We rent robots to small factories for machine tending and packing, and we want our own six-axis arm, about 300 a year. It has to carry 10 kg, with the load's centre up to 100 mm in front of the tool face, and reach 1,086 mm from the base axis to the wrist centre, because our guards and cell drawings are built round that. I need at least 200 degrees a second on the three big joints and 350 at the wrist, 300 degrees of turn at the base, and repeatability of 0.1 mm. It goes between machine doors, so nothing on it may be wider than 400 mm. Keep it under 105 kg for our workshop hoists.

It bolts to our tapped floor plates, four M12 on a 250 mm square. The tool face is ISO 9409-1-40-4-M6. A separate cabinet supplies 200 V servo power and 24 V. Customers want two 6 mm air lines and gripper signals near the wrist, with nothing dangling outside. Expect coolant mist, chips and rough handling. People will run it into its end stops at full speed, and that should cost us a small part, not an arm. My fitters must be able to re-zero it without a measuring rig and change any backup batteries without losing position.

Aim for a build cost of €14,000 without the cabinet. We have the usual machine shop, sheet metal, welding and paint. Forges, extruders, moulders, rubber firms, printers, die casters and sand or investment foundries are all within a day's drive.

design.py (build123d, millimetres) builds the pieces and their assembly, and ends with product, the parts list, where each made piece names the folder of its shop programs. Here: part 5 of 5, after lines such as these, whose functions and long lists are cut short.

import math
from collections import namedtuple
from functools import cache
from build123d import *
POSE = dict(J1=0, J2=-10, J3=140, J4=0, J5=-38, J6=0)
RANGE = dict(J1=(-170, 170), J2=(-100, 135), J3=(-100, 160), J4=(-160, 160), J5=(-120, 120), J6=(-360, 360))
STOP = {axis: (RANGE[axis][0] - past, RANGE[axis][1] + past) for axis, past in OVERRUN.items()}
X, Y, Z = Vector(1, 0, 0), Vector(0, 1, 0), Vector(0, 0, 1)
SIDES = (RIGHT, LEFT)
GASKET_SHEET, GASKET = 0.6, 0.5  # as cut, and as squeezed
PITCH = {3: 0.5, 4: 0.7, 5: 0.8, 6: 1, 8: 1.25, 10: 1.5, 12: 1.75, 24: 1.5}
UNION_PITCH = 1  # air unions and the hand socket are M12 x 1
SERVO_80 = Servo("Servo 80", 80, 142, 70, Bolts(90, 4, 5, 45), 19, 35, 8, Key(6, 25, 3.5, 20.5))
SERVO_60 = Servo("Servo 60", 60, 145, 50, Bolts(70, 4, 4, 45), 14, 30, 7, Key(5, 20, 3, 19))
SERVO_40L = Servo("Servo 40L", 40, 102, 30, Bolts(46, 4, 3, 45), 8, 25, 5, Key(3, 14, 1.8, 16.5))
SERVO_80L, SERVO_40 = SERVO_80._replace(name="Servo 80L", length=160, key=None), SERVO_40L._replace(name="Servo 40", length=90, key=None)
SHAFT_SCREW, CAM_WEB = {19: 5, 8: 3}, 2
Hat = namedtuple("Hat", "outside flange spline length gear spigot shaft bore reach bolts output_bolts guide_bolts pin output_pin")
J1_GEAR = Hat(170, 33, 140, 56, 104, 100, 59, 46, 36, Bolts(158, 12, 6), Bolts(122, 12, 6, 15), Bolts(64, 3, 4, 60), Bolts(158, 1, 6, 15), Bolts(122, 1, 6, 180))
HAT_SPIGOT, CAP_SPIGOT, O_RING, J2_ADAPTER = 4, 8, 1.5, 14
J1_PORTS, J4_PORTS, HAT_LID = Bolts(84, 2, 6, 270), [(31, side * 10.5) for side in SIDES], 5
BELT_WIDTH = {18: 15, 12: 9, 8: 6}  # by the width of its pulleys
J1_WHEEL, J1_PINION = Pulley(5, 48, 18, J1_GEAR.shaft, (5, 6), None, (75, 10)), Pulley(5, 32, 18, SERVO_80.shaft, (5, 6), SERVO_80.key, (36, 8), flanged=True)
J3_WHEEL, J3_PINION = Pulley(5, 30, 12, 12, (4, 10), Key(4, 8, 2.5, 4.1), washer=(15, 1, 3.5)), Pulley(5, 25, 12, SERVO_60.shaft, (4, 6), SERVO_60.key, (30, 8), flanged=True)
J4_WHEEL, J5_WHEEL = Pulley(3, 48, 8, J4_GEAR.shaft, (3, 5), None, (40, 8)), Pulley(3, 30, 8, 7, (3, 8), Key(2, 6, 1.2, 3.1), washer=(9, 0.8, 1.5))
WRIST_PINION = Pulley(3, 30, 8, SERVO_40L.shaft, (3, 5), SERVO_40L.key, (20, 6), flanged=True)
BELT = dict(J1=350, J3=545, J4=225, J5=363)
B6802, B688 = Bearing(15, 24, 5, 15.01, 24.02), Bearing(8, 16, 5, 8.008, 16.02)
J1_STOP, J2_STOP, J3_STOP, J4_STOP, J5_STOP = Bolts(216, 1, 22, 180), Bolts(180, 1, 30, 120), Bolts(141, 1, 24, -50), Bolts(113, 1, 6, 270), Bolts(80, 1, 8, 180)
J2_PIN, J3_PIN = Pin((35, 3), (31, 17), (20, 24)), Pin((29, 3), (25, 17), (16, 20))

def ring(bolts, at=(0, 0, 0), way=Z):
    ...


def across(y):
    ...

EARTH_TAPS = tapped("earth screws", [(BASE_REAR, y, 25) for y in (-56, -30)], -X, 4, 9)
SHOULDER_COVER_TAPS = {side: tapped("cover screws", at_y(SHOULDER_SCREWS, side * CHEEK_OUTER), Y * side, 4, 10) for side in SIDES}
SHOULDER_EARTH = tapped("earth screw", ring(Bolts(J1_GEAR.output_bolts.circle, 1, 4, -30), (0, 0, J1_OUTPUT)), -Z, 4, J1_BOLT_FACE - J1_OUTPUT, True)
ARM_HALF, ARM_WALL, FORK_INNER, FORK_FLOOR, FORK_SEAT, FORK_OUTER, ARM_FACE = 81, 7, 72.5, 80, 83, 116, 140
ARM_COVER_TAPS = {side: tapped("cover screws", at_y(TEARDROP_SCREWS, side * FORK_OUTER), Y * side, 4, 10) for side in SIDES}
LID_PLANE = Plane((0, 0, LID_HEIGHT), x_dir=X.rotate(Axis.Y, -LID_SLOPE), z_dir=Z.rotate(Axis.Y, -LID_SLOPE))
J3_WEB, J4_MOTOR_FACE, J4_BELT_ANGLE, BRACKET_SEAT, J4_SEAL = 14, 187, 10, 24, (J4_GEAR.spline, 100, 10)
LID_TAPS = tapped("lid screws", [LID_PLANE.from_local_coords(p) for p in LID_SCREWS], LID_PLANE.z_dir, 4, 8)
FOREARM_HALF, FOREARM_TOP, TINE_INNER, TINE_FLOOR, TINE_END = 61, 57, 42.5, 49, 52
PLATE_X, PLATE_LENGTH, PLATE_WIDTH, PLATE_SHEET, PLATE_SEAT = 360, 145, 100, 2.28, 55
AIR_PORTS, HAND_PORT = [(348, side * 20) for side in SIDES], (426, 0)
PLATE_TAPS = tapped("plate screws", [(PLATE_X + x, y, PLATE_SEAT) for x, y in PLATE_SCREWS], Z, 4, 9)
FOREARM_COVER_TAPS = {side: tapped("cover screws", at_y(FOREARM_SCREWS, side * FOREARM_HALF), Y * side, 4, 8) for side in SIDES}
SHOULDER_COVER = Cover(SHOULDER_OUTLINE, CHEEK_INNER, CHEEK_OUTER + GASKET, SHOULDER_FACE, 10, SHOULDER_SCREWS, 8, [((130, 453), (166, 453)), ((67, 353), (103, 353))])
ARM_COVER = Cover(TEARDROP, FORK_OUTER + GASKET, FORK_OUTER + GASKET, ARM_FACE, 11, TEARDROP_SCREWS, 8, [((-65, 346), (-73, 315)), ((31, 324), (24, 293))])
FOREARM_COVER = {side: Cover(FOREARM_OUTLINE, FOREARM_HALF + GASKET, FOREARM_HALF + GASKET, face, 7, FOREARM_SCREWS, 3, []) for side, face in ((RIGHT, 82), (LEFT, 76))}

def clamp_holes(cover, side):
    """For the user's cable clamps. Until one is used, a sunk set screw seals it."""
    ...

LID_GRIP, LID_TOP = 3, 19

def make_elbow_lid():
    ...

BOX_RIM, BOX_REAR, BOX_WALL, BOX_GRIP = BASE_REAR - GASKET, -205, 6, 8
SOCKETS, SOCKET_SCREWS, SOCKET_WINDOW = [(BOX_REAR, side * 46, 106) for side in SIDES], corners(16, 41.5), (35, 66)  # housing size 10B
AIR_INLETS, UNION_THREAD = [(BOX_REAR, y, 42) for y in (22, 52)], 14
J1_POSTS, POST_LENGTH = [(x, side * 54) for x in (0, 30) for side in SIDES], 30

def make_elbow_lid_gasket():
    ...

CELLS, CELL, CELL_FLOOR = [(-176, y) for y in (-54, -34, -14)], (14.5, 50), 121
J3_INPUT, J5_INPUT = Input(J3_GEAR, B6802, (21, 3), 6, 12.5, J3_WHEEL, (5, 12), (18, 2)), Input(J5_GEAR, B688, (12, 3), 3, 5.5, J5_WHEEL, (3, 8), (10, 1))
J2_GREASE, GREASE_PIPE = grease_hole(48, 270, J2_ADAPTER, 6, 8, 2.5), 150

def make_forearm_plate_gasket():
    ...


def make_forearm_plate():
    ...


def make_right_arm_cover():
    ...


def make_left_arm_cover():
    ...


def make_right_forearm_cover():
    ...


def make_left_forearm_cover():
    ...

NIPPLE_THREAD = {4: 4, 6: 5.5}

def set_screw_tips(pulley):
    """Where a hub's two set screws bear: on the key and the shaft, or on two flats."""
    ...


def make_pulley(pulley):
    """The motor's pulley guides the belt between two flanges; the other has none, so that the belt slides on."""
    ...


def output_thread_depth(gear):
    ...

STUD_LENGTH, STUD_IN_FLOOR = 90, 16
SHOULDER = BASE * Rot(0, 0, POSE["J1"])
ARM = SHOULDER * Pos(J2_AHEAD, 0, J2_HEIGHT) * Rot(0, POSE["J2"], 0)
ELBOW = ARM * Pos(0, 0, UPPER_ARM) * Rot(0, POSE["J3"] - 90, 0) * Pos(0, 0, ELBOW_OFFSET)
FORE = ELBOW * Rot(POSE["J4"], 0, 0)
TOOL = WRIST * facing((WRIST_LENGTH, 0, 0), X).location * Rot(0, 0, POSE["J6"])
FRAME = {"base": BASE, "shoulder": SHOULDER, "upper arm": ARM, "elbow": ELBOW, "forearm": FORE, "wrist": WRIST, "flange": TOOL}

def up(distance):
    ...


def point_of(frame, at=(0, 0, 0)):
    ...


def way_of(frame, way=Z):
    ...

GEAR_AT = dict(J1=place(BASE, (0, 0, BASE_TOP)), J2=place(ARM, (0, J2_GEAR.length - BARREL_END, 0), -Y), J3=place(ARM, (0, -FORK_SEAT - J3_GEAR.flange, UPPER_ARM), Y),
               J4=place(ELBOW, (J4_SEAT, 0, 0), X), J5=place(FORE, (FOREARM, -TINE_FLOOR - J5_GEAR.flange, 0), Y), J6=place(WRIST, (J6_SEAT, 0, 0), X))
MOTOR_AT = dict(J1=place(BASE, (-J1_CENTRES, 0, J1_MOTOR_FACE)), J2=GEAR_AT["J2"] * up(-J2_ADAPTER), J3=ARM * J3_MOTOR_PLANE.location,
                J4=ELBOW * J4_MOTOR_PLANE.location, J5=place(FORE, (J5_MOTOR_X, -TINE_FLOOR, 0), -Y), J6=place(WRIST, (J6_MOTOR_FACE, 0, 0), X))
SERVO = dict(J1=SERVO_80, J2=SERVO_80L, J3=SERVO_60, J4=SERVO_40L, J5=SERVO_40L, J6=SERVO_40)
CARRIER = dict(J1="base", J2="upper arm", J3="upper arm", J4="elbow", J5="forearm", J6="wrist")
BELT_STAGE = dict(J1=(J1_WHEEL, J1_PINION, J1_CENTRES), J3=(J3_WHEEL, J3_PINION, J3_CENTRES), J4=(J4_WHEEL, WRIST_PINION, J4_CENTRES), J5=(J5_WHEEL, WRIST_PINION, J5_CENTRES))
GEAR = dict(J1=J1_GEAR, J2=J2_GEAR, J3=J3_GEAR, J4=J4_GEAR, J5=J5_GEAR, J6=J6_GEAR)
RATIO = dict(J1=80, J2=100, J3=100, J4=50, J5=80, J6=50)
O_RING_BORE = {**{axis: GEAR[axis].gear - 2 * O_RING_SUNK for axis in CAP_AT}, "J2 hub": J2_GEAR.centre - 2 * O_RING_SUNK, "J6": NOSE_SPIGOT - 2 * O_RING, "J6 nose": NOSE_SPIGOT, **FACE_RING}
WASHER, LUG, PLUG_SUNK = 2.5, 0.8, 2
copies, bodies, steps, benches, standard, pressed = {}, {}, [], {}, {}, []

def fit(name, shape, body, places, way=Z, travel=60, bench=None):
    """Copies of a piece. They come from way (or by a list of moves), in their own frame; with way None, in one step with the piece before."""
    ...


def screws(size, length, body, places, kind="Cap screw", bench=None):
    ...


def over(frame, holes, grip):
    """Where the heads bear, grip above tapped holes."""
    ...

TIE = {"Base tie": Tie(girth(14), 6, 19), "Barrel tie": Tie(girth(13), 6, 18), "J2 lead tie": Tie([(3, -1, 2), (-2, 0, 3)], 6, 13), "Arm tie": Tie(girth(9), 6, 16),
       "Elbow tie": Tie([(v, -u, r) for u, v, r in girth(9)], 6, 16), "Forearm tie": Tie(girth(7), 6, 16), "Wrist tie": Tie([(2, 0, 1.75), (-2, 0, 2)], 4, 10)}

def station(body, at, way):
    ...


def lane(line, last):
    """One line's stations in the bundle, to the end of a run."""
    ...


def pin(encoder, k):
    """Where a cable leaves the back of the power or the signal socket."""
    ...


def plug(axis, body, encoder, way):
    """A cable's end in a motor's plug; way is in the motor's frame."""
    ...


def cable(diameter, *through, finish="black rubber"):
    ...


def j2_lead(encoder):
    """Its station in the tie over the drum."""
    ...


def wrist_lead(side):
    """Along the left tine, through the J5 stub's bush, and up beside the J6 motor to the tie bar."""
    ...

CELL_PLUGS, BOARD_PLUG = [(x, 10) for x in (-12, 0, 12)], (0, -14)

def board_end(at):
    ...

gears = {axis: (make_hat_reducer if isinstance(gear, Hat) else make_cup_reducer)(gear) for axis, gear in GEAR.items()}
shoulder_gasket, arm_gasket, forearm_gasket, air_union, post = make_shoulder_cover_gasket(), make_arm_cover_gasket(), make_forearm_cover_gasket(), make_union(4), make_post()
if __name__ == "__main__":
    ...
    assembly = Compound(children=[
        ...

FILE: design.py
        *[copy for side in SIDES for copy in screws(4, 16, "shoulder", over(SHOULDER, SHOULDER_COVER_TAPS[side], GASKET + SHOULDER_COVER.grip))],  # Cap screw M4x16
        *[copy for side in SIDES for copy in fit("Arm cover gasket", arm_gasket, "upper arm", ARM * across(side * (FORK_OUTER + GASKET / 2) + GASKET / 2).location, -Z * side)],  # Arm cover gasket
        *fit("Right arm cover", make_right_arm_cover(), "upper arm", ARM, -Y),  # Right arm cover
        *fit("Left arm cover", make_left_arm_cover(), "upper arm", ARM, Y),  # Left arm cover
        *[copy for side in SIDES for copy in screws(4, 16, "upper arm", over(ARM, ARM_COVER_TAPS[side], GASKET + ARM_COVER.grip))],  # Cap screw M4x16
        *fit("Elbow lid gasket", make_elbow_lid_gasket(), "elbow", ELBOW * LID_PLANE.location),  # Elbow lid gasket
        *fit("Elbow lid", make_elbow_lid(), "elbow", ELBOW * LID_PLANE.location * up(GASKET)),  # Elbow lid
        *screws(4, 10, "elbow", over(ELBOW, LID_TAPS, GASKET + LID_GRIP)),  # Cap screw M4x10
        *[copy for side in SIDES for copy in fit("Forearm cover gasket", forearm_gasket, "forearm", FORE * across(side * (FOREARM_HALF + GASKET / 2) + GASKET / 2).location, -Z * side)],  # Forearm cover gasket
        *fit("Right forearm cover", make_right_forearm_cover(), "forearm", FORE, -Y),  # Right forearm cover
        *fit("Left forearm cover", make_left_forearm_cover(), "forearm", FORE, Y),  # Left forearm cover
        *[copy for side in SIDES for copy in screws(4, 10, "forearm", over(FORE, FOREARM_COVER_TAPS[side], GASKET + FOREARM_COVER[side].grip))],  # Cap screw M4x10
        *[copy for side in SIDES for body, cover in (("shoulder", SHOULDER_COVER), ("upper arm", ARM_COVER), ("forearm", FOREARM_COVER[side]))
          for copy in screws(4, 4, body, over(FRAME[body], clamp_holes(cover, side), -PLUG_SUNK), "Set screw")],  # Set screw M4x4
        *fit("Forearm plate gasket", make_forearm_plate_gasket(), "forearm", FORE * Pos(PLATE_X, 0, PLATE_SEAT)),  # Forearm plate gasket
        *fit("Forearm plate", make_forearm_plate(), "forearm", FORE * Pos(PLATE_X, 0, PLATE_SEAT + GASKET)),  # Forearm plate
        *screws(4, 10, "forearm", over(FORE, PLATE_TAPS, GASKET + PLATE_SHEET), "Button screw"),  # Button screw M4x10
    ])

    PAINT = "#c4ccd6 paint"
    MADE = [
        ("aluminium A356", PAINT, ["Base", "Shoulder", "Upper arm", "Elbow", "Forearm", "Wrist housing", "Connector box", "Elbow lid", "Right shoulder cover", "Left shoulder cover",
                                   "Right arm cover", "Left arm cover", "Right forearm cover", "Left forearm cover", "Harness cap"]),
        ("aluminium 6061-T6", PAINT, ["Wrist nose"]),
        ("aluminium 5052-H32", PAINT, ["Forearm plate", "Battery lid"]),
        ("steel DC01", PAINT, ["Wrist cover"]),
        ("mild steel S235", "zinc steel", ["Bottom plate", "J1 deck", "J1 motor plate", "J3 motor plate", "J4 motor plate", "J5 motor plate", "J4 bracket"]),
        ("steel C45", "blackened steel", ["J2 hub", "J2 stub", "J3 stub", "J5 stub", "J3 input shaft", "J5 input shaft", "J2 stop pin", "Stop pin"]),
        ("alloy steel 42CrMo4", "blackened steel", ["J1 stop pin"]),
        ("stainless steel 303", "stainless steel", ["Tool flange"]),
        ("aluminium 6061-T6", "aluminium", ["J2 adapter", "J3 input cap", "J5 input cap"]),
        ("acetal (POM)", "white plastic", ["J1 guide tube", "J4 guide tube"]),
        ("PA12", "white plastic", ["Battery tray"]),
        ("PA6", "white plastic", ["Harness drum"]),
        ("foam", "black rubber", ["Wrist gasket", "Harness cap gasket", "Harness cap collar"]),
        ("rubber NBR", "black rubber", ["Box gasket", "Battery lid gasket", "Arm cover gasket", "Elbow lid gasket", "Forearm cover gasket", "Forearm plate gasket",
                                        "Shoulder cover gasket", "Shoulder bush", "Elbow bush", "Wrist bush"]),
        ("FR4", "green plastic", ["Battery board"])]

    def thread(male, size, start, end, pitch=None):
        return {"male": male, "d": size, "pitch": pitch or PITCH[size], "from": list(start), "to": list(end)}

    def tapped_ring(bolts, z, depth):
        return [thread(False, bolts.size, point, point - Z * depth) for point in ring(bolts, (0, 0, z))]

    def reducer(axis, kind, grams):
        gear, unit = GEAR[axis], {"bought": f"strain wave reducer, {kind}, {RATIO[axis]}:1, with crossed-roller bearing", "material": "alloy steel 42CrMo4", "finish": "steel"}
        fixed, output = ("flexspline", "circular spline") if isinstance(gear, Hat) else ("circular spline", "flexspline")
        volumes = {name: piece.volume for name, piece in zip((fixed, "output bearing", "oil seal", output, "wave generator"), gears[axis])}
        parts = {f"{axis} {name}": {**unit, "grams": round(grams * volume / sum(volumes.values()))} for name, volume in volumes.items()}
        parts[f"{axis} oil seal"].update(material="rubber NBR", finish="black rubber", grams=round(volumes["oil seal"] / 500))
        if isinstance(gear, Hat):
            parts[f"{axis} circular spline"]["threads"] = tapped_ring(gear.output_bolts, gear.length, 2.5 * gear.output_bolts.size) + tapped_ring(gear.guide_bolts, gear.length + HAT_SPIGOT, 6.5)
            if gear == J1_GEAR:
                parts[f"{axis} circular spline"]["threads"] += tapped_ring(J1_PORTS, gear.length + HAT_SPIGOT, HAT_SPIGOT + HAT_LID)
        else:
            parts[f"{axis} flexspline"]["threads"] = tapped_ring(gear.output_bolts, gear.length, output_thread_depth(gear))
        return parts

    def motor(servo, rating, grams):
        name = f"AC servo motor 200 V {rating}, {servo.square} square, with shaft seal, 24 V brake and 17-bit absolute encoder, for 5600 rpm"
        parts = {f"{servo.name} {part}": {"bought": name, "material": material, "finish": finish, "grams": round(share * grams)} for part, share, material, finish in (
            ("stator", 0.54, "electrical steel M270-35A", "black paint"), ("brake", 0.22, "steel C45", "dark grey paint"), ("encoder", 0.04, "PBT-GF30", "black plastic"), ("rotor", 0.2, "steel C45", "steel"))}
        if not servo.key:
            size = SHAFT_SCREW[servo.shaft]
            parts[f"{servo.name} rotor"]["threads"] = [thread(False, size, Z * servo.reach, Z * (servo.reach - 3 * size))]
        return parts

    def pulley(size):
        material, finish, density = ("steel C45", "blackened steel", 7.85) if size.pitch == 5 else ("aluminium 6061-T6", "aluminium", 2.7)
        threads = [thread(False, size.screw[0], Z * tip.Z + way * size.hub[0] / 2, tip) for tip, way in set_screw_tips(size)] if size.hub else []
        return {"bought": f"toothed pulley HTD {size.teeth}-{size.pitch}M-{BELT_WIDTH[size.width]}, bored {size.bore} H7" + " with keyway" * bool(size.key) + ", flanged" * size.flanged,
                "material": material, "finish": finish, "grams": round(make_pulley(size).volume * density / 1000), "threads": threads}

    def rubber(name, grams):
        return {"bought": name, "material": "rubber NBR", "finish": "black rubber", "grams": grams}

    def bearing(number, name, grams):
        return {f"Bearing {number} {part} ring": {"bought": name, "material": "bearing steel 100Cr6", "finish": "steel", "grams": round(share * grams, 1)} for part, share in (("inner", 0.35), ("outer", 0.65))}

    def hinge(name, on, moves, at, way=Z):
        return {"name": name, "type": "hinge", "on": on, "moves": moves, "at": point_of(at), "axis": way_of(at, way)}

    LINKS = list(FRAME)
    MOTOR_COPY = dict(J1=1, J2=1, J3=1, J4=1, J5=2, J6=1)
    PINION_COPY = dict(J1="J1 motor pulley-1", J3="J3 motor pulley-1", J4="Wrist motor pulley-1", J5="Wrist motor pulley-2")
    STOP_PAIR = dict(J1=["Shoulder-1", "J1 buffer-1"], J2=["Upper arm-1", "J2 buffer-1"], J3=["Elbow-1", "Stop buffer-1"], J4=[copies["Dowel 6x16"][-1], "Elbow-1"], J5=["Wrist housing-1", "Dowel 8x18-1"])
    # rated and peak N m at the joint (75% efficiency; peaks limited by the reducers, and J2's by its amplifier), degrees a second
    RATING = dict(J1=(260, 670, 276), J2=(300, 450, 230), J3=(172, 340, 267), J4=(28, 57, 412), J5=(28, 51, 412), J6=(11, 23, 660))
    # turns of the wave generator for one of the joint
    INPUT_RATIO = dict(J1=RATIO["J1"] + 1, J2=-RATIO["J2"], J3=-RATIO["J3"], J4=RATIO["J4"] + 1, J5=-RATIO["J5"], J6=-RATIO["J6"])
    AIR, SIGNAL, EARTH = "#3a78c8 plastic", "grey plastic", "#9db52a plastic"

    product = {
        "name": "Six-axis industrial arm (MELFA RV-12S type)",
        "yearly": 300,
        "pieces": {
            **{name: {"folder": name.lower().replace(" ", "_"), "material": material, "finish": finish, **({"flexible": True} if name == "Wrist cover" else {})}
               for material, finish, names in MADE for name in names},
            **standard,
            **reducer("J1", "hollow hat type size 40", 7200), **reducer("J2", "cup type size 40", 5000), **reducer("J3", "cup type size 32", 3200),
            **reducer("J4", "hollow hat type size 20", 1380), **reducer("J5", "flat cup type size 20", 530), **reducer("J6", "flat cup type size 17", 410),
            **motor(SERVO_80, "1 kW 3.18 N m", 3800), **motor(SERVO_80L, "1.25 kW 4 N m", 4400), **motor(SERVO_60, "600 W 1.91 N m", 2200),
            **motor(SERVO_40L, "150 W 0.48 N m", 750), **motor(SERVO_40, "100 W 0.32 N m", 650),
            **{f"{axis} pulley": pulley(wheel) for axis, (wheel, *_) in BELT_STAGE.items()},
            "J1 motor pulley": pulley(J1_PINION), "J3 motor pulley": pulley(J3_PINION), "Wrist motor pulley": pulley(WRIST_PINION),
            **{f"{axis} end washer": {"bought": "large washer M{}, {} x {}".format(wheel.screw[0], *wheel.washer), "material": "mild steel S235", "finish": "zinc steel", "grams": grams}
               for axis, wheel, grams in (("J3", J3_WHEEL, 1.3), ("J5", J5_WHEEL, 0.4))},
            **{f"{axis} cam washer": {"bought": "large washer M{}, {} x {}, 300 HV".format(size.cam_screw[0], *size.cam_washer), "material": "steel C45", "finish": "zinc steel", "grams": grams}
               for axis, size, grams in (("J3", J3_INPUT, 3.6), ("J5", J5_INPUT, 0.5))},
            **bearing(6826, "sealed ball bearing 6826, 130 x 165 x 18", 930), **bearing(6816, "sealed ball bearing 6816, 80 x 100 x 10", 150),
            **bearing(6808, "sealed ball bearing 6808, 40 x 52 x 7", 33),
            **bearing(6802, "sealed ball bearing 6802 C3, 15 x 24 x 5", 7), **bearing(688, "sealed ball bearing 688 C3, 8 x 16 x 5", 4),
            **{f"{axis} O-ring": {"bought": f"ORING {bore:g}x{O_RING}"} for axis, bore in O_RING_BORE.items()},
            **{f"{axis} belt": {"bought": f"toothed belt HTD {BELT[axis]}-{wheel.pitch}M-{BELT_WIDTH[wheel.width]}", "material": "rubber CR", "finish": "black rubber",
                                "grams": round(BELT[axis] * wheel.width * wheel.pitch / 1600)} for axis, (wheel, *_) in BELT_STAGE.items()},
            **{f"{axis} lip seal": rubber("radial shaft seal {} x {} x {}".format(*size), grams)
               for axis, size, grams in (("J3", (B6802.bore, *J3_INPUT.seal), 1.3), ("J4", J4_SEAL, 50), ("J5", (B688.bore, *J5_INPUT.seal), 0.4))},
            "J3 grease cap": rubber("rubber-covered end cap 26 x 6.5", 5), "J5 grease cap": rubber("rubber-covered end cap 12 x 4", 1), "J6 grease cap": rubber("rubber-covered end cap 11 x 4", 1),
            "J1 skirt seal": rubber("slewing-ring lip seal for a groove 2.5 x 4, joined to a ring of 256", 16),
            "J4 grommet": rubber("grommet 18 x 24 for 3 mm sheet", 2), "Origin plug": rubber("blanking plug for a 6 mm hole", 0.4),
            "J1 buffer": rubber("buffer sleeve 18 x 22 x 16, 90 Shore A", 2.5),
            **{name: {"bought": f"polyurethane buffer sleeve {size.nose[0]} x {stop.size} x {size.nose[1]}, 95 Shore A", "material": "TPU", "finish": "black rubber", "grams": grams}
               for name, size, stop, grams in (("J2 buffer", J2_PIN, J2_STOP, 10.5), ("Stop buffer", J3_PIN, J3_STOP, 6))},
            "J6 lead tie": {"bought": "cable tie 4.8 wide", "material": "PA6", "finish": "black plastic", "grams": 0.3},
            **{name: {"bought": f"cable tie with a mounting eye for M{size.size}, drawn tight as the {name.lower()}", "material": "PA6", "finish": "black plastic", "grams": 1.5} for name, size in TIE.items()},
            "Clinch nut": {"bought": "CLINCH M6"}, "Cell pad": {"bought": "foam disc 14.5 x 3", "material": "foam", "finish": "black rubber", "grams": 0.1},
            "Earth lug": {"bought": "crimp ring terminal M4 for 1.5 mm2", "material": "copper", "finish": "nickel", "grams": 0.3},
            "Lock nut": {"bought": f"ISO4035 M12x{UNION_PITCH}"},
            "Motor post": {"bought": f"hexagon standoff M6 x {POST_LENGTH}, male and female", "material": "free-cutting steel 11SMnPb30", "finish": "zinc steel", "grams": 21,
                           "threads": [thread(True, 6, Z * POST_LENGTH, Z * (POST_LENGTH + 10)), thread(False, 6, Z * 0, Z * 14)]},
            "Grease nipple": {"bought": "grease nipple M4", "material": "brass C360", "finish": "brass", "grams": 1, "threads": [thread(True, 4, Z * 0, Z * -NIPPLE_THREAD[4])]},
            "Grease nipple M6": {"bought": "grease nipple M6, DIN 71412 A", "material": "brass C360", "finish": "brass", "grams": 3, "threads": [thread(True, 6, Z * 0, Z * -NIPPLE_THREAD[6])]},
            "Grease pipe": {"bought": f"grease nipple extension M6, {GREASE_PIPE} long", "material": "free-cutting steel 11SMnPb30", "finish": "zinc steel", "grams": 76,
                            "threads": [thread(True, 6, Z * 0, Z * -NIPPLE_THREAD[6]), thread(False, 6, Z * GREASE_PIPE, Z * (GREASE_PIPE - 8))]},
            "Air union": {"bought": "push-in bulkhead union M12 x 1 for 6 mm tube", "material": "brass C360", "finish": "nickel", "grams": 16, "threads": [thread(True, 12, Z * 0, Z * -UNION_THREAD, UNION_PITCH)]},
            "Hand socket": {"bought": "round panel socket M12 x 1, 17 poles, 30 V 1.5 A", "material": "brass C360", "finish": "nickel", "grams": 16, "threads": [thread(True, 12, Z * 0, Z * -UNION_THREAD, UNION_PITCH)]},
            **{name: {"bought": "rectangular connector set with locking levers, size 10B, 42 poles and earth, 250 V 10 A, keyed", "material": "aluminium A380", "finish": "zinc steel", "grams": grams}
               for name, grams in (("Socket", 170), ("Cable hood", 280))},
            "Backup cell": {"bought": "primary lithium cell ER6, 3.6 V 2 Ah, with plug lead", "material": "stainless steel 304", "finish": "#5a3d8a plastic", "grams": 17},
            "Anchor stud": {"bought": f"ROD M12x{STUD_LENGTH}"}, "Anchor washer": {"bought": "ISO7089 M12"}, "Anchor nut": {"bought": "ISO4032 M12"}},
        "bodies": bodies,
        # Screws in drives, set screws and plugs go in with medium thread locker, which is not listed as a join
        "joins": [
            ["Bearing 6826 outer ring-1", "Upper arm-1", "glue"], ["Bearing 6816 outer ring-1", "Elbow-1", "press"], ["Bearing 6808 outer ring-1", "Wrist housing-1", "press"],
            *[[f"Bearing {number} {part} ring-{k}", f"{axis} input {seat}-1", how] for number, axis in ((6802, "J3"), (688, "J5")) for k in (1, 2)
              for part, seat, how in (("outer", "cap", "glue"), ("inner", "shaft", "press"))],
            ["J3 wave generator-1", "J3 input shaft-1", "press"], ["J5 wave generator-1", "J5 input shaft-1", "press"],
            ["J3 lip seal-1", "J3 input cap-1", "press"], ["J4 lip seal-1", "Elbow-1", "press"], ["J5 lip seal-1", "J5 input cap-1", "press"],
            *[[f"{axis} grease cap-1", f"{axis} flexspline-1", "press"] for axis in ("J3", "J5", "J6")], ["J1 skirt seal-1", "Base-1", "press"],
            *pressed, ["J2 stop pin-1", "Shoulder-1", "press"], ["Stop pin-1", "Upper arm-1", "press"],
            ["J1 buffer-1", "J1 stop pin-1", "press"], ["J2 buffer-1", "J2 stop pin-1", "press"], ["Stop buffer-1", "Stop pin-1", "press"],
            ["Clinch nut-1", "Bottom plate-1", "press"], ["Origin plug-1", "Upper arm-1", "press"], ["Origin plug-2", "Shoulder-1", "press"],
            ["Harness cap gasket-1", "Shoulder-1", "glue"], ["Harness cap collar-1", "Shoulder-1", "glue"], ["Wrist bush-1", "J5 stub-1", "press"], ["J6 lead tie-1", "Dowel 6x60-1", "tie"],
            ["Wrist gasket-1", "Wrist housing-1", "glue"], ["Shoulder bush-1", "Shoulder-1", "press"], ["Elbow bush-1", "J3 stub-1", "press"], ["J4 grommet-1", "J4 bracket-1", "snap"],
            *[[cell, "Battery tray-1", "snap"] for cell in copies["Backup cell"]]],
        "joints": [
            *[{**hinge(axis, on, moves, GEAR_AT[axis], -Z if axis == "J2" else Z), "range": [end - POSE[axis] for end in RANGE[axis]]} for axis, on, moves in zip(POSE, LINKS, LINKS[1:])],
            *[hinge(f"{axis} input", CARRIER[axis], f"{axis} input", GEAR_AT[axis]) for axis in BELT_STAGE],
            *[hinge(f"{axis} rotor", CARRIER[axis], f"{axis} rotor", MOTOR_AT[axis], -Z if axis in ("J3", "J5") else Z) for axis in POSE]],
        "stops": [{"joint": axis, "at": end - POSE[axis], "between": between} for axis, between in STOP_PAIR.items() for end in STOP[axis]],
        "couples": [
            *[{"follows": f"{axis} {'input' if axis in BELT_STAGE else 'rotor'}", "drive": axis, "ratio": INPUT_RATIO[axis], "unit": True,
               "between": [f"{axis} wave generator-1", f"{axis} {'circular spline' if isinstance(GEAR[axis], Hat) else 'flexspline'}-1"]} for axis in POSE],
            *[{"follows": f"{axis} rotor", "drive": f"{axis} input", "between": [PINION_COPY[axis], f"{axis} pulley-1"], "belt": f"{axis} belt-1"} for axis in BELT_STAGE]],
        "drives": [{"joint": axis, "by": [f"{SERVO[axis].name} {part}-{MOTOR_COPY[axis]}" for part in ("stator", "rotor")], "rated": rated, "peak": peak, "speed": speed, "brake": True}
                   for axis, (rated, peak, speed) in RATING.items()],
        "tools": [{"on": "Tool flange-1", "at": point_of(TOOL), "payload_kg": 10}],
        # Supply rails, all from the controller's cabinet through the two hoods:
        #   motor phases, 200 V from six amplifiers: J1 5.7 A (17 peak), J2 7 A (11), J3 3.6 A (8), J4 to J6 1.4 A (4); power socket (two poles a phase for J1 and J2), one black line to each motor.
        #     Its six 600 V ETFE wires: J1 and J2 4 x 1.25 and 2 x 0.3 mm2, J3 4 x 0.5 and 2 x 0.3, J4 to J6 6 x 0.3 (1.2 across each)
        #   earth: the power socket's earth contact, a wire in each black line, a green lead to a screw of its own on the base's bare face, and another from the base to the shoulder, which carries no motor
        #   brakes, 24 V 2.3 A in all from the brake outputs: two wires in each black line. The cabinet's two-channel stop circuit cuts both rails, and the brakes close
        #   encoders, 5 V 0.6 A and serial pairs: signal socket, one grey cable to each encoder's plug
        #   backup, 3.6 V 0.3 mA: three cells, their leads, the battery board's diodes, and one lead to the signal socket, where it joins the six grey cables
        #   hand, 24 V 1 A and eight inputs: signal socket, grey cable, hand socket, which takes an angled plug. Air, 0.5 MPa: two blue tubes from union to union
        "cables": [
            cable(6, pin(0, 0), station("base", (-135, -52, 56), (3, 0, -1)), plug("J1", "base", False, Y)),
            cable(4, pin(1, 0), station("base", (-165, 0, 66), -Y), station("base", (-135, -56, 46), (2, -1, 0)), station("base", (-84, -72, 34), X), plug("J1", "base", True, -X), finish=SIGNAL),
            cable(6, pin(0, 1), station("base", (-168, 0, 72), Y), *lane("J2 power", "J2"), station("upper arm", (-94, 42, 32), (1, 2, 3)), station("upper arm", (-56, 46, 66), (6, -2, 3)), j2_lead(False),
                  station("upper arm", (37, 36, 56), (1, 2, -5)), station("upper arm", (38, 74, 31), Y), station("upper arm", (44, 112, 22), (0, 1, -1)), plug("J2", "upper arm", False, -Y)),
            cable(4, pin(1, 7), *lane("J2 signal", "J2"), station("upper arm", (-52, 26, 52), (1, 0, 1)), j2_lead(True), station("upper arm", (29, 38, 58), (1, 3, -5)),
                  station("upper arm", (31, 74, 37), Y), station("upper arm", (36, 128, 37), (1, 6, 0)), plug("J2", "upper arm", True, -Y), finish=SIGNAL),
            cable(5, pin(0, 3), station("base", (-168, 0, 79), Y), *lane("J3 power", "J2"), station("upper arm", (-82, 26, 84), (1, -1, 10)), plug("J3", "upper arm", False, -X)),
            cable(4, pin(1, 5), *lane("J3 signal", "J2"), plug("J3", "upper arm", True, -X), finish=SIGNAL),
            cable(4, pin(0, 5), station("base", (-168, 0, 85), Y), *lane("J4 power", "J3"), station("elbow", (136, 36, -24), -Z), plug("J4", "elbow", False, -X)),
            cable(3.5, pin(1, 6), *lane("J4 signal", "J3"), station("elbow", (124, 38, -24), -Z), plug("J4", "elbow", True, -X), finish=SIGNAL),
            cable(4, pin(0, 4), station("base", (-163, 0, 89), Y), *lane("J5 power", "J4"), plug("J5", "forearm", False, -X)),
            cable(3.5, pin(1, 4), *lane("J5 signal", "J4"), plug("J5", "forearm", True, -X), finish=SIGNAL),
            cable(4, pin(0, 2), station("base", (-161, 0, 82), Y), *lane("J6 power", "J4"), *wrist_lead(1), station("wrist", (-7, -15, 27), (-3, 0, -1)), plug("J6", "wrist", False, -Y)),
            cable(3.5, pin(1, 3), *lane("J6 signal", "J4"), *wrist_lead(-1), station("wrist", (-7, -7, 36), -X), station("wrist", (-24, -7, 37), -X), plug("J6", "wrist", True, -X), finish=SIGNAL),
            cable(4, pin(1, 1), *lane("hand", "J4"), station("forearm", (372, -4, -26), X), station("forearm", (409, 0, -26), X), station("forearm", (*HAND_PORT, UNION_THREAD - FOREARM_TOP), -Z), finish=SIGNAL),
            *[cable(6, station("base", Vector(inlet) + X * UNION_THREAD, X), *lane(line, "J4"), station("forearm", (*port, UNION_THREAD - FOREARM_TOP), -Z), finish=AIR)
              for line, inlet, port in zip(("right air", "left air"), AIR_INLETS, AIR_PORTS)],
            *[cable(2, station("base", (x, y, CELL_FLOOR + CELL[1]), (0, 2, 1)), station("base", (x - 3, y / 4 + 10, CELL_FLOOR + CELL[1] + 3), Y), board_end(at), finish="red plastic")
              for (x, y), at in zip(CELLS, CELL_PLUGS[::-1])],
            cable(3, pin(0, 8), station("base", (-166, -62, 70), -Z), station("base", Vector(EARTH_TAPS.points[0]) + (-2, 0, 4), -Z), finish=EARTH),
            cable(3, station("base", Vector(EARTH_TAPS.points[1]) + (-2, 0, 4), Z), station("base", (-155, 16, 72), (0, 2, 1)), *lane("earth", "J1"),
                  station("shoulder", SHOULDER_EARTH.points[0] + (0, 4, SHOULDER_EARTH.depth + 2), (0, -3, -1)), finish=EARTH),
            cable(2, station("base", (BOX_REAR + 12, 36, 129), X), board_end(BOARD_PLUG), finish="red plastic"),
            *[cable(17, station("base", (x - 84, y, z), -X), station("base", bend, way), station("base", end, (-1, 1, 0)))
              for (x, y, z), bend, way, end in zip(SOCKETS, ((-380, -15, 85), (-440, 68, 70)), ((-3, 2, -1), (-3, 1.5, -1)), ((-580, 160, 8.5), (-570, 180, 8.5)))]],
        "order": steps,
        "show": [
            {"move": {"J1": -45, "J2": 45, "J3": -35, "J5": 78}, "seconds": 1.2},
            {"move": {"J1": -45, "J2": 15, "J3": -45, "J5": 118}, "seconds": 0.8},
            {"move": {"J1": 50, "J2": 50, "J3": -50, "J5": 88, "J6": 180}, "seconds": 1.5},
            {"move": {"J1": 20, "J2": 5, "J3": -65, "J4": 90, "J5": -20, "J6": -180}, "seconds": 1.4},
            {"move": dict.fromkeys(POSE, 0), "seconds": 1.1}],
        "stands": False, "mounted": ["Base-1", *copies["Anchor stud"]], "part_of": "robot cell with a tapped floor plate",
        "spec": {"grams": 93000, "volts": 200, "mates": [["Tool flange-1", "PCD 40"], ["Base-1", "holes 250"]]}}
